Shipyards cut hull plates to shape and bevel their edges for welding. Today many cut first and bevel by hand. Our buyer, an integrator, fits each machine into one yard's existing hall and needs a rail-guided CNC gantry cutter, with a plasma torch that bevels and an oxy-fuel torch for thick plate. It comes complete with its cutting table. An operator rides along and watches the cut.

The hall is indoors, with sparks, slag and metal dust, two shifts a day, on an old concrete floor. The plasma source (400 A) and its cooler stand in the hall. Power, gases and plasma leads arrive by the hall's own chain, which ends 3.07 m above the floor and 3.17 m to the right of the table's centre line. The hall's filter draws 3200 m³/h through a 315 mm duct. ISO 17916 applies.

The maker is a machine builder with fabrication, machining, painting and electrical shops. It has suppliers for castings, forgings, gears, mouldings, sheet work, electronics and motion parts.

| Need | Target or limit |
|---|---|
| Yearly volume | 30 |
| Plate, all of it within reach of either torch | 2.5 x 12 m, to 80 mm thick |
| Speed along and across | 35 m/min |
| Bevel, in any direction | to 45° |
| Carried at the tool, with leads | plasma 8 kg, oxy-fuel 5 kg |
| Either torch, raised over 80 mm plate | at least 100 mm clear |
| Contour error | ±0.5 mm on 1 m |
| Rider | 120 kg |
| Stop from full speed without mains | within 200 mm |
| Space, machine at both ends of travel | 20 x 6.5 x 3.8 m high |
| Mass with a 10 mm plate | 20 t |
| Supply, without plasma source | 400 V, 9 kW |

# The design

**What moves, and what lies still**

A 2.5 x 12 m plate of 80 mm weighs 2.5 x 12 x 0.08 x 7850 = 18.8 t. Moving it under a fixed bridge would need twice the length and far larger drives. The plate therefore lies still and a gantry runs over it. I estimate 2.9 t moving, or 3.02 t with the rider.

A water table would catch the fumes, but 3.28 x 14 x 0.4 m of water is 18 t, which uses up the mass limit. I choose a dry table. Drawing air down through all 30 m² of plate area at 0.3 m/s takes 32,000 m³/h, ten times what the filter gives. Instead, a blower on the left truck sends air along the slats through four nozzles. A hood on the right truck catches it, and its shoe slides between the rubber lips of a slotted channel, whose 315 spigot takes the filter's duct. The hood's opening is about 0.1 m², so 3200 m³/h enters at about 9 m/s.

The table has seven 2 m bays with loose slats in steel combs. Under a centred 80 mm plate an inner comb carries 0.08 x 7850 x 9.81 x 1.25 = 7.7 kN/m over 1.964 m, or 3.7 kNm. At a slot it is 12 thick and 150 deep, which gives 82 MPa. Slats and combs lift out, and the slag bins below have four lifting eyes each.

**Keeping a 4.6 m wide gantry square**

The rails stand 4600 apart, because the suction hood needs room beside the table. With a drive on one side only, play at the guide rollers, 1890 apart, would show 2.4 times larger at the far rail. I drive both sides. Side rollers grip the right rail only, and the left truck floats.

Each side has a 1.5 kW servo, a 15:1 gearbox and a 30-tooth module 2 pinion. The force is 4.8 x 15 x 0.9 / 0.03 = 2160 N a side, and two sides accelerate 3.02 t at 1.4 m/s². At 3000 rpm the speed is 37.7 m/min. A fixed pinion would need play for rack errors, so a spring presses each one home through a pivoting plate. The spring gives 1320 N x 0.35 m = 462 Nm. At the motors' 5 kN peak the teeth would push back with about 441 Nm. That margin is thin, and a pinion that climbs out of its rack no longer brakes its side. To keep the spring small, the drives are set to at most 6 Nm at the motor, as much as the brakes give, or 6 x 15 / 0.03 = 3 kN a side: the teeth then push back with 441 x 3 / 5 = 265 Nm, and where a pinion follows its rack 1.5 further in, the 110 N/mm spring still gives (1320 - 110 x 1.5 x 350 / 160) x 0.35 = 336 Nm.

Four track sections a side make 16.1 m. Each has a crane rail on a 140 x 140 x 8 tube, with pedestals 1820 apart. A 15 kN wheel between two pedestals gives 6.8 kNm and 39 MPa in the tube alone. Levelling screws take up the old floor. The table has none and must be shimmed.

**A beam that doesn't twist**

Both torches hang in front of the beam, so torsion decides its section. An IPE 400 beam has about a thousandth of the torsion constant of a closed box. I use a 400 x 350 x 10 box in S355. The 350 kg of both stations at mid-span bend it 0.11 mm. Five diaphragms hold its shape. No welder reaches them inside, so they are plug-welded through holes in the walls.

The beam is longer than our mill. The hardened vee strips therefore sit on epoxy seats, cast against one master, and not on milled faces.

A separate drive for each station would let them part, but the work doesn't ask for it. One bar links them, 465 mm between torches, and one 750 W servo gives 2.4 x 10 x 0.9 / 0.02 = 1080 N, or 3 m/s². At the ends a shock absorber takes 59 J of motion and 2400 N x 25 mm = 60 J of push. It is rated at 136 J.

**Bevelling about the cutting point**

If the torch tilted about a pivot 285 mm above the plate, a 45° bevel would throw its tip 194 mm aside, and the gantry would have to chase it. I make the axes meet in the cutting point. The rotation axis is vertical and the tilt axis leans 45°. With ±66° of tilt, cos(bevel) = (1 + cos 66°) / 2, so the torch reaches 45.3°. The tip stands 10 above the point and stays 4 clear of the plate at full bevel.

- **Rotation:** a 400 W servo at 60:1 gives 65 Nm. Even 30 kg at 0.3 m radius reaches 50 rpm in 0.22 s. Turning is limited to ±460°, which avoids a slip ring for current, coolant and gas. The lead passes through the spindle's 80 bore.
- **Tilt:** 8 kg at the clamp, 164 mm from the axis, needs at most 9 Nm. Another 5 kg of arm and clamp at the same radius would add 6. The strain-wave gear is rated at 40 Nm.
- **Plasma lift:** a 25 x 5 ball screw gives 2.7 kN. About 130 kg hangs on it, and an air cylinder carries 630 N of that. Without air the motor still lifts it.
- **Oxy-fuel lift:** 1.4 kN, against less than 400 N for the ram and its torch.

A cut part can tip up into the torch. The clamp therefore sits on three balls in vees, held by a 900 N magnet. It lets go at 900 x 0.0215 = 19 Nm, and sensors report it.

**How it is made**

Thirty machines a year don't pay for casting tools. Plates are laser-cut, sections sawn, and both welded. Carriages, lift plates and head parts are milled from aluminium. Wheels, axles and spindle are turned from 42CrMo4, the ring gear is hobbed and its spatter dish spun. Cabinets and covers are folded DC01. Rails, racks, guides, bearings, gearboxes, servos, torches and gas valves are bought.

**Rider, leads and stops**

The platform hangs on a 100 x 70 x 8 tube off the right truck. Rider and console give it 2.75 kNm, about 60 MPa. About the front wheel they weigh 255 kg·m, against 486 from half the beam and the mast, so the truck stays down.

A mast meets the hall's chain where it ends, 3.07 m above the floor and 3.17 m to the right of the table's centre line, and brings the supply down, with electric lines inside it and gas outside. Dividers keep them apart in tray and drag chain. The chain's 260 radius bends the 40 mm torch lead at 6.5 diameters, which is tight and needs a life test. At full bevel the mouth below the spindle bends it at 170, only 4.3 diameters. The torch maker's least radius must be obtained, and if it is larger, mouth and arm must give the lead more room. A small tube with two posts trails the right truck and marks its tail. That stops nothing when someone stands in the way, so each side needs contact bumpers, front and rear, that trip the stop and yield further than it takes. The space limit leaves 2.2 m for them. Their depth has to be worked out from the tested stop, and so do their mounts: they must pass over end stops 600 high, and the right front one belongs ahead of the platform, which reaches 1.07 m beyond its truck. The safety relay's five inputs are all taken, so they need a further one.

Four stop buttons and the travel switch cut arc and gases at once. The drives brake, then lose torque after 0.5 s. Without mains two 6 Nm spring brakes give 6 x 15 / 0.03 x 2 = 6 kN. The gantry's 513 J are gone in 86 mm, and I estimate 130 with the brakes' delay.

**Assembly and service**

Level the track's girders, set the table between them, then clamp on the rails and fit the racks. Place both trucks and lower the beam onto them, with both carriages and the oxy-fuel lift already on it. The bench-built plasma lift and the head follow, then cabinets, mast, platform and leads. A jack screw backs each pinion out of its rack, and the lift motor comes out through a hatch. Its brake comes out with it, and the 130 kg would then run down. Two clamps on the slide's left guide rail are therefore tightened first, with a hex key from the left. They give 2 x 1200 = 2400 N against 1275 N, wherever a dead motor has left the slide. The oxy-fuel ram loses its brake in the same way and has no clamp in the model yet: it must get one, or a prop under its arm.

**Check against the brief**

- **Plate reach:** met. Both torches share 3.0 m across and 13.4 m along, up to where the limit switches trip. The shared area begins about 0.2 m from the table's left side and 0.6 m from its front end, so the plate must too.
- **80 mm plate:** the table carries it, with 82 MPa in the inner combs, or up to about 135 if it lies off centre, and even S235 yields only at 235. Cutting it is up to the bought oxy-fuel torch, to be tested.
- **Speed:** met, 37.7 m/min at the motors' rated speed.
- **Bevel:** met, 45.3°.
- **Tool loads:** met by the drives, as above.
- **Clearance over 80 mm:** met, 160 plasma and 132 oxy-fuel.
- **Contour:** to be tested. The ring gear and its pinion have 0.3 mm of play, 0.14° in bevel direction.
- **Rider:** met for strength, with about 60 MPa in a steel tube good for 235 or more, missed for safe access. The platform is 640 above the floor and has no step, and its sides are open between seat and console. It must get a rail on the side next to the track, and fixed steps with a gate on the other. The gate takes the place of the seat's side rail there, which widens the way in from 0.3 to 0.6 m. But the console's hood is wider than the platform and swings down to 0.85 m above it, through the place of a rail or gate 1.1 m high. Where these and the steps can stand, or how the hood gives way, has to be worked out.
- **Stop without mains:** to be tested, 130 estimated.
- **Space:** met, 17.8 x 5.7 x 3.28 m before the bumpers are added.
- **Mass:** 17 t estimated with a 2.5 x 8.45 m plate. Adding up the pieces comes nearer to 18.5 t, and a 12 m plate adds 0.7 t. To be weighed.
- **Supply:** rated outputs add up to 7.3 kW, which leaves 1.7 kW for losses. To be measured.
- **Fume capture:** to be tested.
- **Dust and two shifts:** not shown. Bellows cover the plasma lift's screw and rails above its slide, but the racks of track and beam and the vee strips lie open. Their wear, and the life of bearings and ball screws, must be worked out.
- **ISO 17916:** missed, as long as nothing stops the gantry at someone in its way and the rider can fall off. The rest is to be assessed.
- **Volume:** open. Apart from the master for the epoxy seats, no piece needs a casting or moulding tool. But thirty a year is one machine every 12 days, and the hours that each takes in the shops have to be added up.

The model that follows still lacks the bumpers on both sides, the platform's rail, steps and gate, and the clamp or prop for the oxy-fuel ram. Each keeps someone from being hurt, so we can't release the machine to you until all of them are in.

design.py (build123d, millimetres) builds the pieces and their assembly, and ends with product, the parts list, where each made piece names the folder of its shop programs. Its other words: bodies: what moves as one, the first standing still; joins: how the copies of a body hold; joints: a tree, each at 0 in the pose drawn; flexible: thin and springy; stops: copies that meet at the end of a range; couples: gears, screws, belts and cables; springs: their two ends; cables: drawn only; order: each copy with the way it comes from, and how far; show: about six seconds of the product at work; stands: false if it is held, hung or bolted down; mounted: what a wall, door or bench holds; prop: only held or worked on; slings: cloth or cord fast to two bodies; bends: pressed aside as the other moves; in_place: wound, tied or threaded where it sits; carries: the load of its use; yearly: how many are made in a year; spec: the ratings, loads, sizes and flows of such a product; drives: what moves each axis; tools: tool points with their payload; unit: two parts of one bought reducer or screw. Part 1 of 9:

FILE: design.py
"""Rail-guided gantry cutter with a plasma bevel head and an oxy-fuel station."""

import math

from build123d import *


UP, DOWN, RIGHT, LEFT, BACK, FRONT = (0, 0, 1), (0, 0, -1), (1, 0, 0), (-1, 0, 0), (0, 1, 0), (0, -1, 0)
CUT = Mode.SUBTRACT
STANDING = (Align.CENTER, Align.CENTER, Align.MIN)

# Metric screws: pitch, clearance hole, counterbore, cap head, hexagon across flats, hexagon head, nut
PITCH = {4: 0.7, 5: 0.8, 6: 1, 8: 1.25, 10: 1.5, 12: 1.75, 16: 2, 20: 2.5}
CLEAR = {4: 4.5, 5: 5.5, 6: 6.6, 8: 9, 10: 11, 12: 13.5, 16: 17.5, 20: 22}
COUNTERBORE = {5: 9.5, 6: 11, 8: 15, 10: 18}
CAP_HEAD = {4: 7, 5: 8.5, 6: 10, 8: 13, 10: 16, 12: 18}
FLATS = {5: 8, 6: 10, 8: 13, 10: 16, 12: 18, 16: 24, 20: 30}
HEX_HEAD = {8: 5.3, 10: 6.4, 12: 7.5, 16: 10, 20: 12.5}
NUT_HEIGHT = {5: 4.7, 6: 5.2, 8: 6.8, 10: 8.4, 16: 14.8}
BUTTON_HEAD = {5: (9.5, 2.75), 6: (10.5, 3.3)}
WELD_NUT, NUT_HOLE = {5: (10, 4), 6: (11, 5)}, {5: 7, 6: 8}  # DIN 929: across flats and height; the hole that centres its collar
FINE, SENSOR_PITCH = {12: 1.25, 25: 1.5}, 1  # fine threads of a piston rod and a shock absorber, and of the inductive sensors
TIGHT, JOURNAL_TIGHT, DOWEL_TIGHT = 0.02, 0.011, 0.03  # a bearing's seat, N7; a turning journal, k5; a dowel's hole
DOWEL_SLIP = 0.01  # the hole that goes over a dowel
DIAMOND, DIAMOND_UNDER = (0.6, 1.5), 0.1  # a diamond pin's head: the diagonals of its flanks in diameters, and what it is under the shank
EDGE_BREAK = 0.3  # on cut edges that a hand meets; pieces too large to tumble are dressed by hand before they are coated


def mid(size, centre=0):
    return centre - size / 2, centre + size / 2


def both(offset, centre=0):
    return centre - offset, centre + offset


def row(first, pitch, count):
    return [first + k * pitch for k in range(count)]


def grid(us, vs):
    return [(u, v) for u in us for v in vs]


def square(half, centre=(0, 0)):
    return grid(both(half, centre[0]), both(half, centre[1]))


def circle(d, count, start=0, centre=(0, 0)):
    turns = [math.radians(start + 360 * k / count) for k in range(count)]
    return [(centre[0] + d / 2 * math.cos(a), centre[1] + d / 2 * math.sin(a)) for a in turns]


def around(centre, points):
    return [(centre[0] + u, centre[1] + v) for u, v in points]


def toward(point, angle, length):
    return point[0] + length * math.cos(math.radians(angle)), point[1] + length * math.sin(math.radians(angle))


def on_x(x, points):
    return [(x, u, v) for u, v in points]


def on_y(y, points):
    return [(u, y, v) for u, v in points]


def on_z(z, points):
    return [(u, v, z) for u, v in points]


# ---------------------------------------------------------------- sizes

# Racks and pinions: module 2, 20 degrees
MODULE, PRESSURE_ANGLE, BACKLASH = 2, 20, 0.15
SPRUNG_BACKLASH = 0.02  # a pinion that a spring presses home in its rack
TOOTH = math.pi * MODULE
RACK_TEETH, RACK_TRIM = 320, 0.63
RACK_LENGTH = RACK_TEETH * TOOTH
TRAVEL_TEETH, SMALL_TEETH, RING_TEETH = 30, 20, 120
TRAVEL_RATIO, CROSS_RATIO, ROTATOR_RATIO, TILT_RATIO = 15, 10, 10, 100

# Servo motors by flange: length, flange thickness, pilot, bolt circle, screw, shaft, shaft length
SERVO = {130: (190, 12, 110, 145, 8, 22, 50), 80: (185, 10, 70, 90, 6, 19, 35), 60: (140, 8, 50, 70, 5, 14, 30)}
# Planetary gearboxes by motor flange: body, length, nose, nose length, shaft, shaft end, key length, bolt circle, screw
GEARBOX = {130: (115, 145, 80, 85, 25, 135, 46, 100, 8), 60: (60, 90, 40, 30, 16, 67, 32, 52, 5)}
KEYS = {25: (8, 15.5), 22: (6, 13.5), 19: (6, 12), 16: (5, 10), 14: (5, 9), 8: (2, 4.8)}  # DIN 6885 by shaft: width, and top from the axis
KEY_TOP = {shaft: top for shaft, (_, top) in KEYS.items()}

# Track: four sections a side
RAIL_X, RAIL_TOP, RAIL_HEIGHT, RAIL_HEAD, RAIL_FOOT, RAIL_WEB = (-2340, 2260), 430, 150, 68, 125, 16
DRIVE_Y, DRIVE_X = 300, 80  # the travel pinion, from the beam's face and the rail's middle
SECTION_COUNT, SECTION_PITCH, SECTION_LENGTH = 4, 2 * RACK_LENGTH, 4020
TRACK_START = DRIVE_Y - 986 * TOOTH
SECTION_Y = row(TRACK_START + SECTION_PITCH / 2, SECTION_PITCH, SECTION_COUNT)
TRACK_ENDS = SECTION_Y[0] - SECTION_LENGTH / 2, SECTION_Y[-1] + SECTION_LENGTH / 2
DECK_WIDTH, DECK_THICK, DECK_TOP = 340, 20, RAIL_TOP - RAIL_HEIGHT
GIRDER, GIRDER_WALL, PEDESTAL_THICK = 140, 8, 12
PEDESTAL_Y = row(-1820, 1820, 3)
CLIP_X, CLIP_Y, CLIP_HEIGHT = 110, row(-1900, 950, 5), 28
TRAVEL_RACK_Z, TRAVEL_RACK_FACE = -70, 28
TRAVEL_RACK_SCREWS = row(-3 * RACK_LENGTH / 8, RACK_LENGTH / 4, 4)
RAIL_HOLES = [y + s for y in both(RACK_LENGTH / 2) for s in TRAVEL_RACK_SCREWS]
FISHPLATE, FISH_SCREWS, FISH_DOWELS = (20, 400, 40), (-150, -50, 50, 150), both(100)  # from the joint
LEVELLING_SCREWS = grid(both(90), [50])
END_STOP, STOP_GAP, STOP_RIB = (170, 20, 340), 40, 15
CAM_LEAD, CAM_OVERRUN = 200, 70  # the brakes stop the gantry in 130

# Table
TABLE_X, TABLE_WIDTH, TABLE_START, BAY, BAY_COUNT, BAY_LENGTH = -260, 3280, -6030, 2000, 7, 1994
WALL_HEIGHT, WALL_THICK, COMB_SEAT, PARTITION_THICK = 480, 8, 400, 6
SLAT, SLAT_FOOT, SLAT_Y = (3250, 5, 200), 490, row(-950, 100, 20)  # 14 of room to grow between the edge bars
SLAT_TOP = SLAT_FOOT + SLAT[2]
COMB_THICK, SIDE_COMB_X, INNER_COMB_X, EDGE_BAR = 6, 1575, 520, (70, 20, 8)
INNER_COMB_THICK = 12
PARTITION_Y, COMB_TOP = BAY_LENGTH / 2 - 15, SLAT_TOP + 0.5
COMB_WINDOW, COMB_WINDOW_Z = (60, 125), 545
EDGE_LUG, EDGE_SCREW_X, EDGE_SCREW_Y = (45, 40, 12), 1603, both(800)
SLEEPER, SLEEPER_Y, BIN_X = (200, 50, 5), 490, 790
BIN_FLOOR, BIN_THICK, BIN_SLOPE, BIN_SIDE = (1200, 620), 3, 60, 290
BIN_EYE, BIN_EYE_X = (110, 80, 10, 40), both(450)  # length, height, thickness and hole
WORK_STUD = (TABLE_WIDTH / 2, 0, 120)  # on each bay's right wall
COMB_STUD = (SIDE_COMB_X + COMB_THICK / 2, 0, 515)  # on each bay's right comb
PLATE, PLATE_AT = (2500, 8450, 10), (-40, -175)
PLATE_TOP = SLAT_TOP + PLATE[2]
CHANNEL, CHANNEL_X, CHANNEL_Y, CHANNEL_SLOT, CHANNEL_SPIGOT, LIP = (400, 460), 1700, (-6030, 8800), 200, 315, (260, 6)  # beside the table

# Trucks: x from the rail's middle, z from the rail's top
TRUCK_Y, TRUCK_Z, TRUCK_WIDTH, SIDE_THICK = (-600, 1380), (30, 725), 180, 20
TRUCK_INSIDE = TRUCK_WIDTH - 2 * SIDE_THICK
NOSE, NOSE_ANGLE = (TRUCK_Y[0], 260), 42
NOSE_LENGTH = (TRUCK_Z[1] - NOSE[1]) / math.sin(math.radians(NOSE_ANGLE))
TAIL = [(640, TRUCK_Z[1]), (640, 540), (860, 420), (TRUCK_Y[1], 420)]
NOSE_SCREWS = [toward(NOSE, NOSE_ANGLE, s) for s in (50, 345, 640)]
NOSE_NORMAL = (0, *toward((0, 0), NOSE_ANGLE + 90, 1))
NOSE_INWARD = tuple(-v for v in NOSE_NORMAL)
TAIL_SCREWS = (920, 1130, 1340)
COVER_THICK, COVER_SCREW_X = 3, (TRUCK_WIDTH - SIDE_THICK) / 2
SADDLE, SADDLE_Y, SADDLE_THICK = 320, (45, 1020), 25
FOOT_BOLTS, FOOT_DOWELS = grid(both(125), row(95, 100, 4)), [(-125, 145), (125, 345)]
BULKHEAD_Y, END_PLATE_THICK, BUFFER_Z, BUFFER_LENGTH = (-60, 600), 12, 105, 80
SCRAPER_SCREWS, SCRAPER_THICK = grid(both(40), [48]), 4
WHEEL_Y, WHEEL_D, WHEEL_WIDTH, WHEEL_BEARING = (-400, 1200), 200, 80, (40, 80, 18)  # bearing 6208
WHEELS = grid(WHEEL_Y, [WHEEL_D / 2])
AXLE_HEAD, AXLE_COLLAR, AXLE_END, AXLE_CIRCLE = (90, 10), 45, 30, 70
AXLE_SEAT = WHEEL_BEARING[0] - 0.02  # g6: the inner rings stand still, and slide on
AXLE_SCREWS = [p for w in WHEELS for p in circle(AXLE_CIRCLE, 4, 45, w)]
ROLLER_D, ROLLER_INSET, UNDER_PLATE = 35, 45, (10, 30)
ROLLER_X = both((RAIL_HEAD + ROLLER_D) / 2 + 0.05)
DRIVE_WINDOW = (430, 400)
SWING_ARM, SWING_THICK, SWING_ANGLE, SLEEVE_D = 160, 20, 1.6, 20
SPRING_AT, SPRING_X, SPRING_SEAT = (190, 43), (30, 107), (20, 74, 28)
SEAT_WALL, SEAT_OFFSET, FOLLOW = 8, -1.1, 1.5  # a sprung pinion can follow its rack 1.5 further in
JACK_HEAD_X = SPRING_X[1] + SEAT_WALL + 5.6  # a washer and 4 of play
SEAT_SCREWS = grid([SPRING_X[1] + SPRING_SEAT[0] / 2], both(24, SPRING_AT[0]))
DRIVE_COVER, DRIVE_PORT = (480, 435, 130), (66, 0)
DRIVE_COVER_SCREWS = grid(both(DRIVE_COVER[0] / 2 + 17, DRIVE_Y), (110, 370))
PLATFORM_BOLTS = grid(row(-290, 175, 3), (105, 260))
SWITCH_AT, STOP_BUTTON_AT, LUG = (-560, 90), (-150, 520), 40
DUCT_PITCH = 360
DUCT_SCREWS = [toward(toward(NOSE, NOSE_ANGLE, s), NOSE_ANGLE - 90, 30) for s in row(200, DUCT_PITCH, 2)]
BLOWER_AT, BLOWER_SCREWS = (720, 570), grid((600, 840), (270, 320))
PIPE_X, PIPE_D, PIPE_WALL, PIPE_BEND, PIPE_ANGLE = 160, 70, 3, 175, 52
PIPE_PATH = [(570, 660), (150, 660), (150 - 432 / math.tan(math.radians(PIPE_ANGLE)), 228), (-740, 228)]
NOZZLE_Y, NOZZLE = row(-700, 115, 4), (32, 2, 140)
PIPE_BLOCK_Y = -495
PIPE_SCREWS = grid([PIPE_BLOCK_Y], both(50, PIPE_PATH[-1][1]))
APRON, APRON_AT = (300, 740, 90), (-380, 245)
APRON_SCREWS = grid((-570, -320, -70), [200])
SUCTION_HOOD, SUCTION_THICK, SHOE = (450, APRON[1], 140), 2, (120, 600, 100)
SUCTION_X = -TRUCK_WIDTH / 2 - APRON[0] - SUCTION_HOOD[0] / 2
SHOE_X = CHANNEL_X - RAIL_X[1] - SUCTION_X
OUTRIGGER, OUTRIGGER_Y, OUTRIGGER_Z, UPRIGHT_Y, UPRIGHT_HEIGHT = 40, (880, 2150), 270, (1900, 2120), 560
OUTRIGGER_SCREWS = grid((940, 1330), [OUTRIGGER_Z])

# Beam: y from the face of the guide strips, z from the beam's middle
BEAM_LENGTH, BEAM_Y, BEAM_HEIGHT, BEAM_WALL, BEAM_CORNER, BEAM_Z = 5000, (40, 440), 350, 10, 15, 1380
STRIP_THICK, STRIP_APEX, STRIP_REACH, STRIP_Z = 20, 28, 21, (128, -183)
STRIP_BOLTS = row(-2415, 210, 24)
BAND_HOLES = grid(row(-2310, 210, 23), [164])
UPPER_BAND, LOWER_BAND = (55, 175), (-205, -135)
BED, BED_SHOULDER = 5, (6, 10)
BAND_Y = STRIP_THICK + BED
END_HOUSING, END_HOUSING_Z = (300, 210), (-365, 0)
END_HOUSING_SCREWS = grid(both(END_HOUSING[0] / 2 + 17), (-135, -35))
DIAPHRAGM_X = row(-1660, 830, 5)
PLUG_WELD = (8, 22)  # root and countersink of the holes through which the diaphragms are MAG plug-welded; they are filled and ground flush
PLUG_FRONT_Z, PLUG_BACK_Z, PLUG_FLOOR_Y = (-147, 80, 140), row(-120, 120, 3), row(100, 140, 3)  # the bands cover those in front
CROSS_RACK, CROSS_RACK_SCREWS = 24, row(-3 * RACK_LENGTH / 7, RACK_LENGTH / 7, 7)
CROSS_RACK_X, CROSS_RACK_SCREW_Z = both(RACK_LENGTH / 2, -32 * TOOTH), 45.5
CROSS_PINION_Z = UPPER_BAND[0] - CROSS_RACK + MODULE - SMALL_TEETH * MODULE / 2
BRACKET, BRACKET_WALL, BRACKET_TOP, BRACKET_END = 80, 8, -75, 1020
BRACKET_X = (-2150, -1680, -1200, -200, 550, 1240, 1930)
BRACKET_SCREWS = (700, 770, 940)
STOP_BLOCK_X, STOP_BLOCK_Z, STOP_BLOCK_DEPTH, STOP_PLATE_THICK = (-2500, -2330), -110, 60, 20
STOP_BLOCK_SCREWS = grid((-2465, -2360), [STOP_BLOCK_Z])
STOP_PIN, STOP_PINS = (40, 80), [(-2430, -30), (2430, -30)]
CROSS_STOP, CROSS_STOP_X = (50, 48, 40), 1785  # the carriage passes over it
TROUGH_X, TROUGH_Y, TROUGH_DEPTH, TROUGH_WALL = (-2160, 1970), (700, 900), 60, 3  # the cable tray under the brackets
DIVIDER_X, DIVIDER_Y, GAS_LANES = (-1150, TROUGH_X[1]), 763, (718, 746)  # the gases lie in front of it
TRAY_STUD = (1750, 878)  # the beam's earth
TRAY_X, TRAY_Y, TRAY_Z, TRAY_HEIGHT = (720, 2930), (440, 620), -50, 50  # it runs on behind the end housing, under the chain's whole loop at full cross stroke
CHAIN_Y, CHAIN_WIDTH, CHAIN_HEIGHT, CHAIN_RADIUS, CHAIN_PITCH, CHAIN_TURN_X = 530, 140, 84, 260, 95, 1660
CHAIN_SEPARATORS = (-22, 22, 40)  # between cables, torch lead, oxygen with air, and fuel
CHAIN_LOW = TRAY_Z + 5 + CHAIN_HEIGHT / 2
CHAIN_TOP = CHAIN_LOW + 2 * CHAIN_RADIUS + CHAIN_HEIGHT / 2

# Cabinets: width, depth, height, and the left end
MAIN_CABINET, MAIN_X, SMALL_CABINET, SMALL_X, CABINET_Y = (1660, 380, 860), 410, (720, 380, 540), -2272, 625
CABINET_WALL, CABINET_PLATE, CABINET_RIM, CABINET_PORT = 2, 3, 45, (210, 70, 30)
COVER_BOSS, COVER_SEAL, COVER_PITCH, EYE_PAD = (16, 8), 12, 330, (90, 12)
FLOOR_STUDS, COVER_STUD = ((760, 300), (610, 250)), (600, 160)  # earth, in the main and the small cabinet
DOOR_X, DOOR_HEIGHT, DOOR_RIM, DOOR_OPEN, DOOR_POST = (10, 816), 824, 12, 120, 110  # from the hinges' axis
DOOR_AXIS, DOOR_SEAL, DOOR_HINGE_Z, LOCK_X, DOOR_STUD = (10, 13), (20, 15), both(280), 740, (120, 0)  # the axis from the frame's edge and face
POST_LUG, POST_LUG_SCREWS = (72, 6, 18), grid(both(26), [9])
ISOLATOR_AT = (110, 600)  # on the main cabinet's right end
ISOLATOR_SCREWS = grid([ISOLATOR_AT[0]], both(24, ISOLATOR_AT[1]))
MAIN_PORTS, SMALL_PORTS = grid((380, 1150), [230]), [(440, 175)]
MOUNTING_PLATE, MOUNTING_Y = (1500, 730, 4), 25
MOUNTING_BOSSES, MOUNTING_FACE = grid(row(110, 720, 3), (90, 770)), MOUNTING_Y + MOUNTING_PLATE[2]
# Units on the mounting plate: width, height, depth, and where they stand
PANEL_UNITS = {
    "large drive": ((90, 220, 200), grid((200, 310), [600])),
    "small drive": ((60, 220, 170), grid(row(410, 80, 5), [600])),
    "power supply": ((85, 130, 120), [(930, 600)]),
    "line filter": ((70, 220, 110), [(1080, 600)]),
    "contactor": ((55, 90, 95), grid((1200, 1275), [600])),
    "main fuses": ((90, 120, 100), [(1400, 600)]),
    "safety relay": ((180, 100, 115), [(1400, 290)]),
    "fieldbus station": ((300, 100, 75), [(1100, 290)]),
    "terminal row": ((520, 60, 50), [(480, 290)]),
}
COOLER, COOLER_AT = (230, 300, 720), (190, 400)
COOLER_SCREWS = grid(both(120, COOLER_AT[0]), both(330, COOLER_AT[1]))
LIGHT_AT, HORN_AT = (1410, 60), (1350, 170)
IGNITION, IGNITION_AT = (240, 200, 260), (170, 190)
GAS_SHELF, GAS_SHELF_THICK = ((-1300, -50), (450, 820)), 6
GAS_SHELF_TOP = BRACKET_TOP + GAS_SHELF_THICK
GAS_CONSOLE, GAS_CONSOLE_AT = (376, 220, 404), (-1070, 565)
MANIFOLD_X, MANIFOLD_Y, MANIFOLD_Z = (-480, -120), 600, row(210, 80, 3)
MANIFOLD_SCREWS, MANIFOLD_FOOT = (-400, -200), grid((-440, -160), [645])

# Mast: from the middle of its foot
MAST, MAST_WALL, MAST_Y, MAST_HEIGHT, MAST_FOOT = (140, 200), 5, 860, 2100, (300, 20)
MAST_BOLTS = square(120)
MAST_SCREWS = grid(both(33), (MAST_HEIGHT - 665, MAST_HEIGHT - 265))  # on its front
MAST_ARM, MAST_ARM_END, GUSSET_REACH, GUSSET_DROP, GUSSET_THICK = 120, 950, 420, 760, 5
FEED_BRACKET_X, FEED_BRACKET_DROP = (470, 830), 90
INLET_X, INLET_LANES, INLET_Z = (490, 810), (25, 72), -45
INLET_SCREWS = grid((540, 760), [0])
GAS_INLET, GAS_INLET_AT, GAS_LINE_Y = (240, 70, 100), (640, -60), 135  # on the back of the arm
GAS_INLET_SCREWS = grid(both(GAS_INLET[0] / 2 + 12, GAS_INLET_AT[0]), [GAS_INLET_AT[1]])
HOSE_CLAMP_Z = row(450, 350, 3)

# Platform: x and z as on the right truck
PLATFORM_X, PLATFORM_Y, PLATFORM_TOP, PLATFORM_THICK, PLATFORM_RIM = (96, 600), (-1665, -612), 210, 4, 65
RUNNER_X, RUNNER_Y, RUNNER_HEIGHT, RUNNER_WALL, RIB = (102, 202), (PLATFORM_Y[0] + 10, 86), 70, 8, (20, 50)
POST, POST_AT, POST_TOP, POST_FOOT = (100, 120), (220, -825), 1050, (200, 10)
POST_BOLTS = grid(both(82, POST_AT[0]), both(80, POST_AT[1]))
POST_ARM_Z, POST_ARM_LENGTH, POST_PORT_Z, POST_BOX_Z = 110, 430, 720, 560  # above the platform
HOOP_X, HOOP_Y, HOOP_TOP, HOOP_D, HOOP_WALL, HOOP_BEND, HOOP_FOOT = (155, 555), -1600, 1400, 32, 4, 80, (64, 110, 8)
HOOP_BOLTS = grid(HOOP_X, both(40, HOOP_Y))
RUNG_D, RUNG_Z, TUBE_WALL = 25, (600, 1055), 2.5
SIDE_RAIL_Z, SIDE_RAIL_REACH, SIDE_RAIL_ANGLE, SIDE_RAIL_BEND = (530, 1235), 300, 25, 60
SEAT, SEAT_THICK, SEAT_LEG_Y = (340, 300, 35), 4, 220
SEAT_TOP = RUNG_Z[0] + RUNG_D / 2 + SEAT_THICK
RIB_Y = sorted({HOOP_Y + SEAT_LEG_Y, *(y for _, y in HOOP_BOLTS + POST_BOLTS)})

# Console: from the top of its post
CONSOLE_X, CONSOLE_Y, CONSOLE_HEIGHT, CONSOLE_FRONT = (-260, 360), (-80, 60), 520, 3
CONSOLE_MID = sum(CONSOLE_X) / 2
CONSOLE_FACE = CONSOLE_Y[0] - CONSOLE_FRONT
PANEL, PANEL_Z = (510, 440), 260
PANEL_SCREWS = grid(both(243, CONSOLE_MID), both(208, PANEL_Z))
HANDLE_X, HANDLE = both(285, CONSOLE_MID), (460, 70, 16)
HOOD_WIDTH, HOOD_LENGTH, HOOD_DEPTH, HOOD_THICK, HOOD_CROWN, HOOD_OPEN = 670, 515, 95, 2, 9, 145
HINGE_X, HINGE_RISE, HINGE_SCREWS = both(200), 9, grid(both(20), [24])
LEAF_SCREWS = [(x + u, v) for x in HINGE_X for u, v in HINGE_SCREWS]
FLAP_SCREWS = [(x, -y) for x, y in LEAF_SCREWS]
HINGE_BAR = (456, 25, 5)
GAS_PANEL_X, GAS_PANEL_Y, REGULATOR_AT = (54, 390), -55, grid(row(98, 82, 4), [-170])
REGULATOR_SCREWS = [(x + u, z) for x, z in REGULATOR_AT for u in both(32)]

# Carriages: x from the torch station's middle, z from the beam's middle
PLASMA_X, OXY_X = -110, -600
CARRIAGE_Y, CARRIAGE_Z, PLASMA_PLATE_X, OXY_PLATE_X = (-40, -15), (-290, 245), (-360, 190), (-112, 112)
VEE_ROOT, CARRIAGE_MID_Y, SMALL_BUFFER, BUFFER_POST = 27, -27.5, 25, 20
VEE_Z = STRIP_Z[0] + STRIP_APEX + VEE_ROOT + 0.05, STRIP_Z[1] - STRIP_APEX - VEE_ROOT - 0.05
PLASMA_ROLLERS, OXY_ROLLERS = grid((-310, 140), VEE_Z), [*grid(both(70), VEE_Z[:1]), *grid((-20, 70), VEE_Z[1:])]
OXY_NOTCH = (-58, -215)  # the oxy carriage passes over the left truck
CROSS_PINION = (-64 * TOOTH - PLASMA_X, CROSS_PINION_Z)
ANGLE_GEAR_SCREWS, ANGLE_GEAR_MOTOR, ANGLE_GEAR_SHAFT = grid(both(49), both(33)), (110, 55), 97
LINK_SCREWS = (-560, -510, -450, -400)  # along the beam
ROCKER_SLEEVES, ROCKER_ANGLE = [(84, SMALL_TEETH * MODULE / 2), *grid([-54], both(72))], 3  # from the pinion; the first is the pivot, on the pitch line
ROCKER_SPRING = (0, -75)  # where the spring bears
ROCKER_SHIFT = ROCKER_SPRING[0] - SPRING_X[0], ROCKER_SPRING[1] - SPRING_AT[0]  # spring, seat and jack screw stand as on a travel drive
ABSORBER_X, ABSORBER_AT, ABSORBER_REACH, HOLDER = (-80, -92), (10, -99), 62, (40, 45, 70)  # on the oxy and the plasma carriage
HOLDER_SCREWS = grid(both(11), both(24))
SWITCH_BAR, SWITCH_BAR_X, CROSS_SWITCH_Y, CROSS_CAM = (60, 165, 8), -235, (70, 105), (100, 20, 10)
SWITCH_BAR_SCREWS = grid(both(17, SWITCH_BAR_X), [CARRIAGE_MID_Y])

# Plasma lift
LIFT_RANGE, LIFT_LEAD = (-35, 230), 5  # from buffer to buffer; the switches leave 250 between them, from 10 under the slats' top
LIFTER_WIDTH, LIFTER_Y, LIFTER_Z, LIFTER_CHANNEL = 372, (-80, -40), (-220, 515), (160, -52)
LIFTER_SCREWS = grid(both(168), (-195, -60, 80, 220))
GUIDE_X, GUIDE_Z, GUIDE_HOLES, BLOCK_Z, BLOCK_HEIGHT = both(130), 130, row(-330, 60, 12), (-140, 205), 36  # size 25 profile rails
BLOCK_SCREWS = square(17.5)
SLIDE_WIDTH, SLIDE_Y, SLIDE_Z = 340, (-136, LIFTER_Y[0] - BLOCK_HEIGHT), (-215, 260)
LIFT_SWITCH_AT = grid([LIFTER_Y[0] + 20], (SLIDE_Z[0] + LIFT_RANGE[1] - 10, SLIDE_Z[1] + LIFT_RANGE[0] + 5))  # each trips as the slide's edge leaves it
SLIDE_BLOCK_SCREWS = [(x + u, z + v) for x, z in grid(GUIDE_X, BLOCK_Z) for u, v in BLOCK_SCREWS]
RAIL_CLAMP_Z, RAIL_CLAMP_LENGTH, RAIL_CLAMP_SCREWS = (-40, 5), 40, square(10)  # on the left rail, where a key reaches them at any height of the slide
SLIDE_CLAMP_SCREWS = [(GUIDE_X[0] + u, z + v) for z in RAIL_CLAMP_Z for u, v in RAIL_CLAMP_SCREWS]
SCREW_Y, NUT_BRACKET_Z, SCREW_FOOT_Z, SCREW_HEAD_THICK = -85, (210, 250), (125, 150), 40
NUT_BRACKET_SCREWS, SCREW_FOOT_SCREWS, SCREW_HEAD_SCREWS = grid(both(37), both(10, sum(NUT_BRACKET_Z) / 2)), grid(both(56), [sum(SCREW_FOOT_Z) / 2]), grid(both(98), [-60])
LIFT_NUT_SCREWS, OXY_NUT_SCREWS = ([p for a in (-45, 0, 45) for p in circle(d, 2, a)] for d in (51, 38))  # DIN 69051 flanges
LIFT_BEARING, LIFT_FOOT_BEARING, LIFT_LANTERN = (20, 47, 14), (17, 35, 10), (116, 75, 44, 92)  # bearings 7204 and 6003
LIFT_BUFFERS = (-60, -126), (35, SCREW_Y)
LANTERN_Z = LIFTER_Z[1] + SCREW_HEAD_THICK
LIFT_SHOULDER, LIFT_FOOT = LANTERN_Z - 2 * LIFT_BEARING[2], SCREW_FOOT_Z[1] - 2 - LIFT_FOOT_BEARING[2]
COLUMN_THICK, COLUMN_Y, COLUMN_Z, COLUMN_STEP = 3, (-170, 60), (262, 1060), (-110, 725)
COLUMN_SCREWS = grid([-60], (285, 385, 485))
CYLINDER_AT, CYLINDER_Z = (45, -205), (620, 1040)
CYLINDER_SCREWS = grid(both(38, CYLINDER_AT[0]), (770, 1010))
ROD_JOINT = (32, 50)
LIFT_BELLOWS_Y, LIFT_BELLOWS_FOLDS = (-166, -146), 24
BELLOWS_FOOT_SCREWS, BELLOWS_HEAD_SCREWS = grid(both(100), [sum(SLIDE_Y) / 2]), grid(both(140), [COLUMN_STEP[1] + 15])
COLUMN_REGULATOR, COLUMN_PORT = (-70, 790), (120, 700)
HATCH_Y, HATCH_Z, HATCH_LAP = (-135, 20), (750, 1020), 27  # the lift motor comes out here
HATCH_SCREWS = grid((HATCH_Y[0] - 16, HATCH_Y[1] + 16), (HATCH_Z[0] + 20, HATCH_Z[1] - 20))
DRIVER, DRIVER_WALL, DRIVER_END, DRIVER_PAD = 60, 8, 600, (360, 130, 10)
CHAIN_SCREWS = both(40, CHAIN_Y)
JUNCTION_BOX, JUNCTION_LID = (250, 160, 105), 15
JUNCTION_FEET, JUNCTION_LID_SCREWS, BOARD_SCREWS = grid(both(80), both(62)), grid(both(115), both(70)), grid(both(55), both(35))
GLANDS = [(x, z) for z in (45, 80) for x in row(-60, 40, 4)]
BOARD, BOARD_Z = (120, 80, 1.6), 14
PLASMA_BOX_AT, OXY_BOX_AT = (-170, 200, 975), (-40, 125, 640)
METERING, METERING_AT = (220, 190, 200), (-51, 760)
LEAD_CLAMP_AT = (30, 0)
LIFT_CHAIN, LIFT_CHAIN_RADIUS, LIFT_CHAIN_TURN, LIFT_CHAIN_PITCH = (56, 36), 60, (-240, 435), 47
EAR, EAR_SCREWS = (36, 5, 125), [(-8, -8), (8, 8)]
FIXED_EAR, MOVING_EAR = (LIFT_CHAIN_TURN[0] + LIFT_CHAIN_RADIUS, 280), (LIFT_CHAIN_TURN[0] - LIFT_CHAIN_RADIUS, 132)

# Bevel head: from the C axis, on top of the shelf
HEAD_Y, SHELF_TOP, SHELF_THICK, GUARD_RADIUS, GUARD_RIM = -600, 1405, 8, 410, (6, 55)
SHELF_PLATE, SHELF_PLATE_Z = (370, 12), (-55, 205)
SHELF_BACK = SLIDE_Y[0] - SHELF_PLATE[1] - HEAD_Y
SHELF_BOLTS, SHELF_GUSSET_X = grid(both(70), (60, 125, 185)), 165  # z from the beam's middle
HEAD_PLATE, HEAD_PLATE_SCREWS = ((-145, 145), (-145, 190), 20), grid(both(125), (-125, 170))
SLEW_BEARING, SLEW_OUTER, SLEW_INNER, SLEW_SEAT = (90, 210, 25), circle(187, 12, 15), circle(112, 12), 5  # crossed-roller ring RU148X
ROTATOR_Y = (RING_TEETH + SMALL_TEETH) * MODULE / 2
RING_GEAR_Z, SPINDLE_Z, SPINDLE_D, SPINDLE_BORE = (-45, -29, -20), (-130, 15), 135, 80
SPINDLE_SCREWS = circle(112, 4, 45)
DISH_Z, DISH, DISH_THICK, PILLARS = -60, (72, 170, 186, 40), 2, circle(290, 4, 45)
WING_X, WING_Y, WING_Z = (135, 290, 375), 140, (-120, -55)
LEAD_GUIDE, LEAD_FLANGE, LEAD_SCREWS = (100, 390), (168, 8), circle(146, 4)
BALANCER_POST_AT, PROFILE, BALANCER_POST_HEIGHT, BALANCER_ANGLE, BALANCER_REACH = (245, 270), 40, 1290, 227, 310
CORNER, CORNER_SCREW = (90, 36, 6), 62  # the bracket under the balancer's arm: legs, width and wall; its screws from the corner
BUTTON_BOX, BUTTON_BOX_AT = (120, 110, 160), (215, 100, 180)
BUTTON_BOX_SCREWS = grid(both(35, BUTTON_BOX_AT[1]), both(55, BUTTON_BOX_AT[2]))

# Skew arm: from the cutting point; the tilt axis passes through it
SKEW, TILT_RANGE, ROTATE_RANGE = 45, 66, 460
OUTPUT_AT, REDUCER_AT, TILT_PLATE = 270, 310, (106, 110, 20)  # along the tilt axis
TORCH_ARM_WIDTH, TILT_STOP, STOP_LUG = 56, TILT_RANGE + 4, (20, 55)  # the tilt's overrun ends on a lug of each cheek: its tip's width and its length
REDUCER_SCREWS, OUTPUT_SCREWS, TILT_PLATE_SCREWS = circle(82, 6), square(14), both(40)
TILT_PLATE_DOWELS, OUTPUT_DOWELS, ARM_DOWEL_Y = both(20), grid(both(20), [0]), (135, 195)  # they hold the three axes in the cutting point
ARM_TOP, ARM_PLATE, CHEEK_THICK = SHELF_TOP + SPINDLE_Z[0] - PLATE_TOP, 15, 12
ARM_WIDTH = TILT_PLATE[0] + 2 * CHEEK_THICK + 6  # plate and shield stand 3 past each cheek
ARM_SCREWS = grid(both((TILT_PLATE[0] + CHEEK_THICK) / 2), (105, 165, 225))
ARM_DOWELS = grid(both((TILT_PLATE[0] + CHEEK_THICK) / 2), ARM_DOWEL_Y)
ARM_BACK = [(250, ARM_TOP - ARM_PLATE), (370, 400), (370, 292)]
SHIELD_SCREWS = grid(both((TILT_PLATE[0] + CHEEK_THICK) / 2), (315, 375))
TORCH_D, TORCH_Z, CLAMP_Z, CLAMP, CLAMP_SCREW_X = 50.8, (10, 285), 232, (90, 50), 35
BREAKAWAY_Y, BREAKAWAY_D, BREAKAWAY_CIRCLE, MAGNET, MAGNET_GAP = (50, 62, 63, 87), 110, 86, (60, 15), 0.1  # the faces of cone and seat
SEAT_FACE, CONE_FACE = BREAKAWAY_Y[3] - BREAKAWAY_Y[2], BREAKAWAY_Y[3] - BREAKAWAY_Y[1]  # from the torch arm
MAGNET_FLOOR, BALL, BALL_SHANK, VEE = CONE_FACE - MAGNET_GAP - MAGNET[1], 10, 6, (16, 10)
BALLS, CRASH_SENSORS = circle(BREAKAWAY_CIRCLE, 3, 90), circle(BREAKAWAY_CIRCLE, 3, 30)
SEAT_DOWELS, CLAMP_DOWELS = grid([0], both(20)), grid([0], both(16))
CLAMP_BACK_SCREWS = grid(both(24), [0])

# Oxy-fuel lift
OXY_RANGE, OXY_LEAD = (-160, 40), 5
RAM_AT, RAM_D, RAM_Z, OXY_SCREW_AT, OXY_BUFFER_AT = (25, -150), 40, (-275, 550), (-55, -92), (25, -80)
OXY_DECK, OXY_DECK_Z, OXY_DECK_THICK = (216, -212, 35), (-190, 193), 20
OXY_DECK_SCREWS = both(28)
SPLINE_NUT, SPLINE_SCREWS = (64, 90, 12, 55), circle(77, 4, 45)
OXY_BEARING, OXY_LANTERN = (12, 28, 8), (84, 55, 26, 68)  # bearing 6001
OXY_TOP = OXY_DECK_Z[1] + OXY_DECK_THICK
OXY_SHOULDER, OXY_FOOT = OXY_TOP - 2 * OXY_BEARING[2], OXY_DECK_Z[0] + OXY_DECK_THICK - 2 - OXY_BEARING[2]
YOKE_Z = (15, 45)
OXY_COVER_SCREWS = grid([-140], [z + OXY_DECK_THICK / 2 for z in OXY_DECK_Z])
RAM_ENDS = grid([0], both(11))
RAM_SCREWS = around(RAM_AT, RAM_ENDS)
OXY_TORCH_Y, OXY_TORCH_D, OXY_TORCH_Z, OXY_ARM, TOOL_BAR_Z = -390, 32, (-518, 20), (70, 30), -440
OXY_CLAMP_X, TOOL_X = both(25), both(50)
VALVE_PLATE, VALVE_SCREWS = 12, grid((-10, 60), [-105])
HOSE_ARM_ANGLE, HOSE_ARM_LENGTH, HOSE_ARM_AT = 222, 400, (10, -194)
HOSE_ARM_SCREWS = [HOSE_ARM_AT, toward(HOSE_ARM_AT, HOSE_ARM_ANGLE, 30)]
BOX_POST_SCREWS = grid((-100, -65), [CARRIAGE_MID_Y])

# Ends of the two long axes, where their buffers meet the stops
TRAVEL_RANGE = TRACK_ENDS[0] - STOP_GAP - TRUCK_Y[0] + BUFFER_LENGTH, TRACK_ENDS[1] + STOP_GAP - TRUCK_Y[1] - BUFFER_LENGTH
CROSS_RANGE = STOP_BLOCK_X[1] - OXY_X - ABSORBER_X[0] + ABSORBER_REACH, CROSS_STOP_X - CROSS_STOP[0] / 2 - PLASMA_X - ABSORBER_X[1] - ABSORBER_REACH
CROSS_CAM_X = [PLASMA_X + SWITCH_BAR_X + end + side * (CROSS_CAM[0] / 2 - 6) for end, side in zip(CROSS_RANGE, (-1, 1))]  # each trips its switch 6 before the absorber touches


# ---------------------------------------------------------------- features


def block(x, y, z, mode=Mode.ADD):
    """A block between two limits on each axis."""
    with Locations((min(x), min(y), min(z))):
        Box(abs(x[1] - x[0]), abs(y[1] - y[0]), abs(z[1] - z[0]), align=Align.MIN, mode=mode)


def rounds(points, way, d, length, mode=Mode.ADD):
    """A cylinder from each point."""
    with Locations(*[Plane(p, z_dir=way) for p in points]):
        Cylinder(d / 2, length, align=STANDING, mode=mode)


def holes(points, way, d, depth):
    rounds(points, way, d, depth, CUT)


def drilled(points, way, d, depth):
    """Blind holes that end in the drill's point."""
    holes(points, way, d, depth)
    with Locations(*[Plane(Vector(p) + Vector(way) * depth, z_dir=way) for p in points]):
        Cone(d / 2, 0, 0.3 * d, align=STANDING, mode=CUT)


def tapped(points, way, m, depth):
    """Blind tapped holes: the core hole goes three pitches past the thread."""
    drilled(points, way, round(m - PITCH[m], 1), depth + 3 * PITCH[m])
    holes(points, way, m, depth)


def pinned(points, way, d, depth):
    """Blind reamed holes that grip a dowel."""
    drilled(points, way, d - DOWEL_TIGHT, depth)


def counterbored(points, way, m, through, sunk):
    holes(points, way, CLEAR[m], through)
    holes(points, way, COUNTERBORE[m], sunk)


def countersunk(points, way, d, mouth, through):
    holes(points, way, d, through)
    with Locations(*[Plane(p, z_dir=way) for p in points]):
        Cone(mouth / 2, d / 2, (mouth - d) / 2, align=STANDING, mode=CUT)


def cut_edges(part):
    """The square edges of a cut or folded sheet, without the rims of its round holes and the short edges across its thickness."""
    edges, meeting = ShapeList(), {}
    for face in part.faces():
        for edge in face.edges():
            meeting.setdefault(edge, []).append(face)
    for skin in part.faces().sort_by(SortBy.AREA)[-2:]:
        faces = [skin]
        for face in faces:
            for edge in face.edges():
                beside = next(f for f in meeting[edge] if f != face)
                if beside.normal_at(edge @ 0.5).dot(face.normal_at(edge @ 0.5)) < 0.5:
                    edges += [] if edge.is_closed else [edge]
                elif beside not in faces:
                    faces.append(beside)
    return edges


def sawn_edges(part, axis):
    return part.faces().filter_by(axis).edges()


def hole_rims(part, *sizes):
    return part.edges().filter_by(GeomType.CIRCLE).filter_by(lambda edge: edge.is_closed and round(2 * edge.radius, 2) in sizes)


def break_edges(edges, size):
    """A size of 0 leaves the piece as it comes from the machine."""
    if size:
        chamfer(edges, size)


def outline(plane, corners):
    """A sketch through the corners; a third number rounds that corner."""
    with BuildSketch(plane) as sketch:
        with BuildLine():
            Polyline(*[c[:2] for c in corners], close=True)
        make_face()
        for c in corners:
            if len(c) > 2 and c[2]:
                fillet(sketch.vertices().sort_by_distance((*c[:2], 0))[0], c[2])
    return sketch.sketch


def oblong(plane, u, v, radius=0, wall=0):
    """A rectangle between two limits each way; with a wall, a hollow section."""
    with BuildSketch(plane) as sketch:
        with Locations((sum(u) / 2, sum(v) / 2)):
            for inset, mode in ((0, Mode.ADD), (wall, CUT))[: 2 if wall else 1]:
                sizes = abs(u[1] - u[0]) - 2 * inset, abs(v[1] - v[0]) - 2 * inset
                RectangleRounded(*sizes, radius - inset, mode=mode) if radius > inset else Rectangle(*sizes, mode=mode)
    return sketch.sketch


def folded(plane, path, thick, radius):
    """The section of a folded sheet that lies left of the path; a third number is that bend's own inner radius."""
    points = [Vector(*p[:2]) for p in path]
    lefts = [(b - a).normalized().rotate(Axis.Z, 90) for a, b in zip(points, points[1:])]
    near, far = [path[0]], [tuple(points[0] + lefts[0] * thick)[:2]]
    for corner, point, before, after in zip(path[1:], points[1:], lefts, lefts[1:]):
        inner, outside = corner[2] if len(corner) > 2 else radius, before.cross(after).Z > 0
        near.append((*corner[:2], inner + thick * outside))
        far.append((*tuple(point + (before + after) * (thick / (1 + before.dot(after))))[:2], inner + thick * (not outside)))
    return outline(plane, [*near, path[-1], tuple(points[-1] + lefts[-1] * thick)[:2], *far[::-1]])


def flange(edge, width, thick, radius, angle, length, flare=0):
    """Folds a flange up from a sheet's edge. The plane lies on the sheet's underside, x along the edge, y outward."""
    axis = Axis(edge.from_local_coords((0, 0, thick + radius)), edge.x_dir)
    revolve(oblong(Plane(edge.origin, edge.x_dir, -edge.y_dir), mid(width), (0, thick)), axis, angle)
    leg = Plane(edge.location * Pos(0, 0, thick + radius) * Rot(angle, 0, 0) * Pos(0, 0, -thick - radius))
    extrude(outline(leg, [(-width / 2, 0), (width / 2, 0), (width / 2 + flare, length), (-width / 2 - flare, length)]), thick)


def tray(plane, size, thick, sides=(0, 90, 180, 270)):
    """A folded tray of these outer sizes that stands on the plane; side 0 is toward the plane's +y."""
    flat = [size[0] - 4 * thick, size[1] - 4 * thick]
    extrude(oblong(plane, mid(flat[0]), mid(flat[1])), thick)
    for turn in sides:
        k = turn // 90 % 2
        flange(Plane(plane.location * Rot(0, 0, turn) * Pos(0, flat[1 - k] / 2, 0)), flat[k], thick, thick, 90, size[2] - 2 * thick)


def turned(profile):
    """Revolves a half section of (diameter, z) about Z; a third number rounds that corner."""
    revolve(outline(Plane.XZ, [(d / 2, *rest) for d, *rest in profile]), Axis.Z)


def bent(plane, corners, radius, d, wall=0):
    """A rod or tube bent through the corners of a flat path."""
    with BuildLine(plane) as path:
        FilletPolyline(*corners, radius=radius)
    start, second = (plane.from_local_coords(c) for c in corners[:2])
    with BuildSketch(Plane(start, z_dir=second - start)) as section:
        Circle(d / 2)
        if wall:
            Circle(d / 2 - wall, mode=CUT)
    sweep(section.sketch, path.wire())


def gear_outline(plane, teeth, backlash=BACKLASH):
    """Involute spur teeth, the first on +x."""
    pitch, pressure = teeth * MODULE / 2, math.radians(PRESSURE_ANGLE)
    base, root, tip = pitch * math.cos(pressure), pitch - 1.25 * MODULE, pitch + MODULE

    def flank(r, tooth, side):
        roll = math.acos(min(base / r, 1))
        half = (TOOTH / 2 - backlash) / (2 * pitch) + math.tan(pressure) - pressure - math.tan(roll) + roll
        return toward((0, 0), 360 * tooth / teeth + side * math.degrees(half), r)

    low = max(base, root + 0.3 * MODULE)
    with BuildSketch(plane) as sketch:
        edges = []
        for k in range(teeth):
            edges += [Edge.make_three_point_arc(*[flank(r, k, side) for r in (low, (low + tip) / 2, tip)]) for side in (-1, 1)]
            edges.append(Edge.make_three_point_arc(flank(tip, k, -1), toward((0, 0), 360 * k / teeth, tip), flank(tip, k, 1)))
            edges.append(Edge.make_three_point_arc(flank(low, k, 1), toward((0, 0), 360 * (k + 0.5) / teeth, root), flank(low, k + 1, -1)))
        make_face(edges)
    return sketch.sketch


def rack_outline(plane, back):
    """A rack along the plane's x, with its pitch line at 0, its teeth toward +y and half a gap at each end."""
    lean, end = math.tan(math.radians(PRESSURE_ANGLE)), RACK_LENGTH / 2 - RACK_TRIM
    tooth = [(side * (TOOTH / 4 - h * lean), h) for side, h in ((-1, -1.25 * MODULE), (-1, MODULE), (1, MODULE), (1, -1.25 * MODULE))]
    teeth = [(x + u, v) for x in row((TOOTH - RACK_LENGTH) / 2, TOOTH, RACK_TEETH) for u, v in tooth]
    return plane * Face(Wire.make_polygon([(-end, -back), (end, -back), (end, tooth[0][1]), *teeth[::-1][1:-1], (-end, tooth[0][1])]))


def across_x(x):
    """The sketch plane at x; it draws in y and z, and extrudes to the right."""
    return Plane.YZ.offset(x)


def across_y(y):
    """The sketch plane at y; it draws in x and z, and extrudes to the front."""
    return Plane.XZ.offset(-y)


def level(z):
    return Plane.XY.offset(z)

def skewed(along, aside):
    """A point of the skew arm's side view, along the tilt axis and square to it."""
    return toward(toward((0, 0), SKEW, along), SKEW + 90, aside)


TILT_AXIS = (0, *skewed(1, 0))
TILT_INWARD = (0, *skewed(-1, 0))


def on_tilt(along, points):
    return [(u, *skewed(along, -v)) for u, v in points]


# ---------------------------------------------------------------- standard parts


def shank(m, length):
    turned([(0, 0), (0, -length), (m - 1.2, -length), (m, 0.6 - length), (m, 0)])


def key_socket(top, flats, depth):
    with BuildSketch(level(top)) as socket:
        RegularPolygon(flats / 2, 6, major_radius=False)
    extrude(socket.sketch, -depth, mode=CUT)


def hexagon(flats, z, height):
    with BuildSketch(level(z)) as head:
        RegularPolygon(flats / 2, 6, major_radius=False)
    extrude(head.sketch, height)


def make_cap_screw(m, length):
    with BuildPart() as p:
        shank(m, length)
        turned([(0, 0), (CAP_HEAD[m], 0), (CAP_HEAD[m], 0.9 * m), (0.9 * CAP_HEAD[m], m), (0, m)])
        key_socket(m, 0.8 * m, 0.55 * m)
    return p.part


def make_button_screw(m, length):
    d, height = BUTTON_HEAD[m]
    with BuildPart() as p:
        shank(m, length)
        turned([(0, 0), (d, 0), (d, 0.15 * height), (0.85 * d, 0.45 * height), (0.5 * d, height), (0, height)])
        key_socket(height, 0.6 * m, 0.6 * height)
    return p.part


def make_hex_bolt(m, length):
    with BuildPart() as p:
        shank(m, length)
        hexagon(FLATS[m], 0, HEX_HEAD[m])
    return p.part


def make_set_screw(m, length):
    with BuildPart() as p:
        shank(m, length)
        key_socket(0, m / 2, m / 2)
    return p.part


def make_nut(m, height=None):
    with BuildPart() as p:
        hexagon(FLATS[m], 0, height or NUT_HEIGHT[m])
        holes([(0, 0, 0)], UP, m, 20)
    return p.part


def make_washer(bore, d, thick):
    with BuildPart() as p:
        turned([(bore, 0), (d, 0), (d, thick), (bore, thick)])
    return p.part


def make_dowel(d, length):
    with BuildPart() as p:
        turned([(0, 0), (0.8 * d, 0), (d, 0.1 * d), (d, length - 0.1 * d), (0.8 * d, length), (0, length)])
    return p.part


def make_diamond_pin(d, length):
    """A dowel whose head bears only on two lands, toward +y and -y: it clocks a piece, and leaves it room along x."""
    (narrow, wide), head = (d * share / 2 for share in DIAMOND), d - DIAMOND_UNDER
    with BuildPart() as p:
        turned([(0, 0), (0.8 * d, 0), (d, 0.1 * d), (d, length / 2), (head, length / 2 + 1), (head, length - 0.2 * d), (0.7 * d, length), (0, length)])
        with BuildSketch(level(length / 2 + 2)):
            Circle(d)
            Polygon((narrow, 0), (0, wide), (-narrow, 0), (0, -wide), mode=CUT)
        extrude(amount=length / 2, mode=CUT)
    return p.part


def make_inner_ring(bore, outside, width):
    rim = bore + 0.32 * (outside - bore)
    with BuildPart() as p:
        turned([(bore, 0.5), (bore + 1, 0), (rim, 0), (rim, width), (bore + 1, width), (bore, width - 0.5)])
    return p.part


def make_outer_ring(bore, outside, width):
    """The outer ring with its balls and seals."""
    inside = bore + 0.32 * (outside - bore) + 0.1
    seal, edge = outside - 0.3 * (outside - bore), 1 if outside > 45 else 0.5
    with BuildPart() as p:
        turned([(inside, 0.3), (seal, 0.3), (seal, 0), (outside - 2 * edge, 0), (outside, edge), (outside, width - edge), (outside - 2 * edge, width), (seal, width), (seal, width - 0.3), (inside, width - 0.3)])
    return p.part


def make_buffer(d, length, m):
    with BuildPart() as p:
        shank(m, m)
        turned([(0, 0), (d, 0), (d, 0.8 * length), (0.8 * d, length), (0, length)])
    return p.part


def make_grommet(hole, wall):
    """It lines a cable's hole; its rim lies on z = 0, and its lip springs out behind the wall."""
    with BuildPart() as p:
        turned([(hole - 7, -wall - 3), (hole - 2, -wall - 3), (hole + 1.6, -wall - 0.5), (hole + 1.6, -wall), (hole, -wall), (hole, 0), (hole + 8, 0), (hole + 6, 3), (hole - 7, 3)])
    return p.part


def make_cable_entry():
    """Split grommet for a port in a cabinet's floor; the foam that closes round the cables is left out."""
    length, width, corner = CABINET_PORT
    with BuildPart() as p:
        for lip, z, height in ((4, 0, 3), (0, -CABINET_PLATE, CABINET_PLATE), (0.8, -CABINET_PLATE - 2, 2)):
            extrude(oblong(level(z), mid(length + 2 * lip), mid(width + 2 * lip), corner + lip, 3 + lip), height)
    return p.part


def make_weld_nut(m):
    flats, height = WELD_NUT[m]
    with BuildPart() as p:
        hexagon(flats, 0, height)
        rounds([(0, 0, 0)], DOWN, NUT_HOLE[m] - 0.04, 0.7)
        holes([(0, 0, -1)], UP, m, height + 1)
    return p.part


def make_earth_stud(m):
    """Weld stud with its cable lug, washers and nut; it stands on z = 0."""
    with BuildPart() as p:
        turned([(0, 0), (2 * m, 0), (2 * m, m), (m, m), (m, 2.5 * m), (0, 2.5 * m)])
        hexagon(FLATS[m], m, m)
    return p.part


def make_tube_plug(size, wall):
    """Its ribs, 1 over the tube's bore, are drawn as they lie in it."""
    with BuildPart() as p:
        extrude(oblong(Plane.XY, mid(size), mid(size), 2 * wall), 4)
        extrude(oblong(Plane.XY, mid(size - 2 * wall), mid(size - 2 * wall), wall, 2), -15)
    return p.part


def make_tube_bush(d, wall):
    """It lines a round tube's end; its ribs are drawn as they lie in it."""
    bore = d - 2 * wall
    with BuildPart() as p:
        turned([(bore - 5, -12), (bore - 2, -12), (bore, -10), (bore, 0), (d, 0), (d - 2, 4), (bore - 2, 4), (bore - 5, 1)])
    return p.part


def make_eye_bolt():
    """DIN 580 M10."""
    with BuildPart() as p:
        shank(10, 17)
        rounds([(0, 0, 0)], UP, 25, 9)
        with Locations(Plane.XZ.shift_origin((0, 0, 25))):
            Torus(18, 5)
    return p.part


def key(shaft, z):
    block((0, KEY_TOP[shaft]), mid(KEYS[shaft][0] - 0.04), z)


def keyway(shaft, z):
    block((0, KEY_TOP[shaft] + 0.3), mid(KEYS[shaft][0]), z, CUT)


def servo_screws(size):
    return circle(SERVO[size][3], 4, 45)


def make_servo(size):
    """Stator case with brake and absolute encoder; the mounting face is z = 0, the plugs face +x."""
    length, thick, pilot, _, m, shaft, _ = SERVO[size]
    cap, relief = 0.8 * length, servo_screws(size)[0][0] - CAP_HEAD[m] / 2 - 1.5
    with BuildPart() as p:
        extrude(oblong(Plane.XY, mid(size), mid(size), 4), cap)
        for x, y in square(1):
            block((x * relief, x * size), (y * relief, y * size), (thick, cap), CUT)
        rounds([(0, 0, cap)], UP, 0.85 * size, length - cap)
        rounds([(0, 0, 0)], DOWN, pilot - 0.03, 2.5)
        block((size / 2, size / 2 + 20), mid(22), (cap - 30, cap - 6))
        rounds([(size / 2 + 11, 0, cap - 6)], UP, 18, 22)
        holes(on_z(0, servo_screws(size)), UP, CLEAR[m], thick)
        holes([(0, 0, -3)], UP, shaft + 0.08, cap)
        holes([(0, 0, 24.9)], UP, size / 2 + 1, cap - 59.8)
    return p.part


def make_servo_rotor(size):
    length, _, _, _, _, shaft, out = SERVO[size]
    with BuildPart() as p:
        turned([(0, -out), (shaft - 1, -out), (shaft, 0.5 - out), (shaft, 25), (size / 2, 25), (size / 2, 0.8 * length - 35), (shaft, 0.8 * length - 35), (shaft, 0.8 * length - 5), (0, 0.8 * length - 5)])
        key(shaft, (1 - out, -10))
    return p.part


def gearbox_screws(size):
    return circle(GEARBOX[size][7], 4, 45)


def make_gearbox(size):
    """Housing and ring gear; the output face is z = 0, with a long bearing nose below it."""
    d, length, nose, nose_length, shaft, *_, m = GEARBOX[size]
    _, _, pilot, _, motor_m, motor_shaft, out = SERVO[size]
    with BuildPart() as p:
        rounds([(0, 0, 0)], UP, d, length - 25)
        extrude(oblong(level(length - 25), mid(size), mid(size), 4), 25)
        rounds([(0, 0, 0)], DOWN, nose - 0.03, nose_length)
        holes([(0, 0, length)], DOWN, pilot, 3)
        holes([(0, 0, 20)], DOWN, shaft + 0.08, nose_length + 20)
        holes([(0, 0, 19.9)], UP, 0.7 * d + 1, 20.2)
        holes([(0, 0, 40)], UP, 12.08, length - 40)
        holes([(0, 0, length - out - 6.1)], UP, motor_shaft + 14.1, out + 1.2)
        holes([(0, 0, length - 6)], UP, motor_shaft + 8, 6)
        holes(on_z(0, gearbox_screws(size)), UP, m, 2 * m)
        holes(on_z(length, servo_screws(size)), DOWN, motor_m, 2 * motor_m)
    return p.part


def keyed_shaft(shaft, top, end, key_length):
    turned([(0, top), (0, -end), (shaft - 1, -end), (shaft, 0.5 - end), (shaft, top)])
    key(shaft, (1 - end, key_length - end))
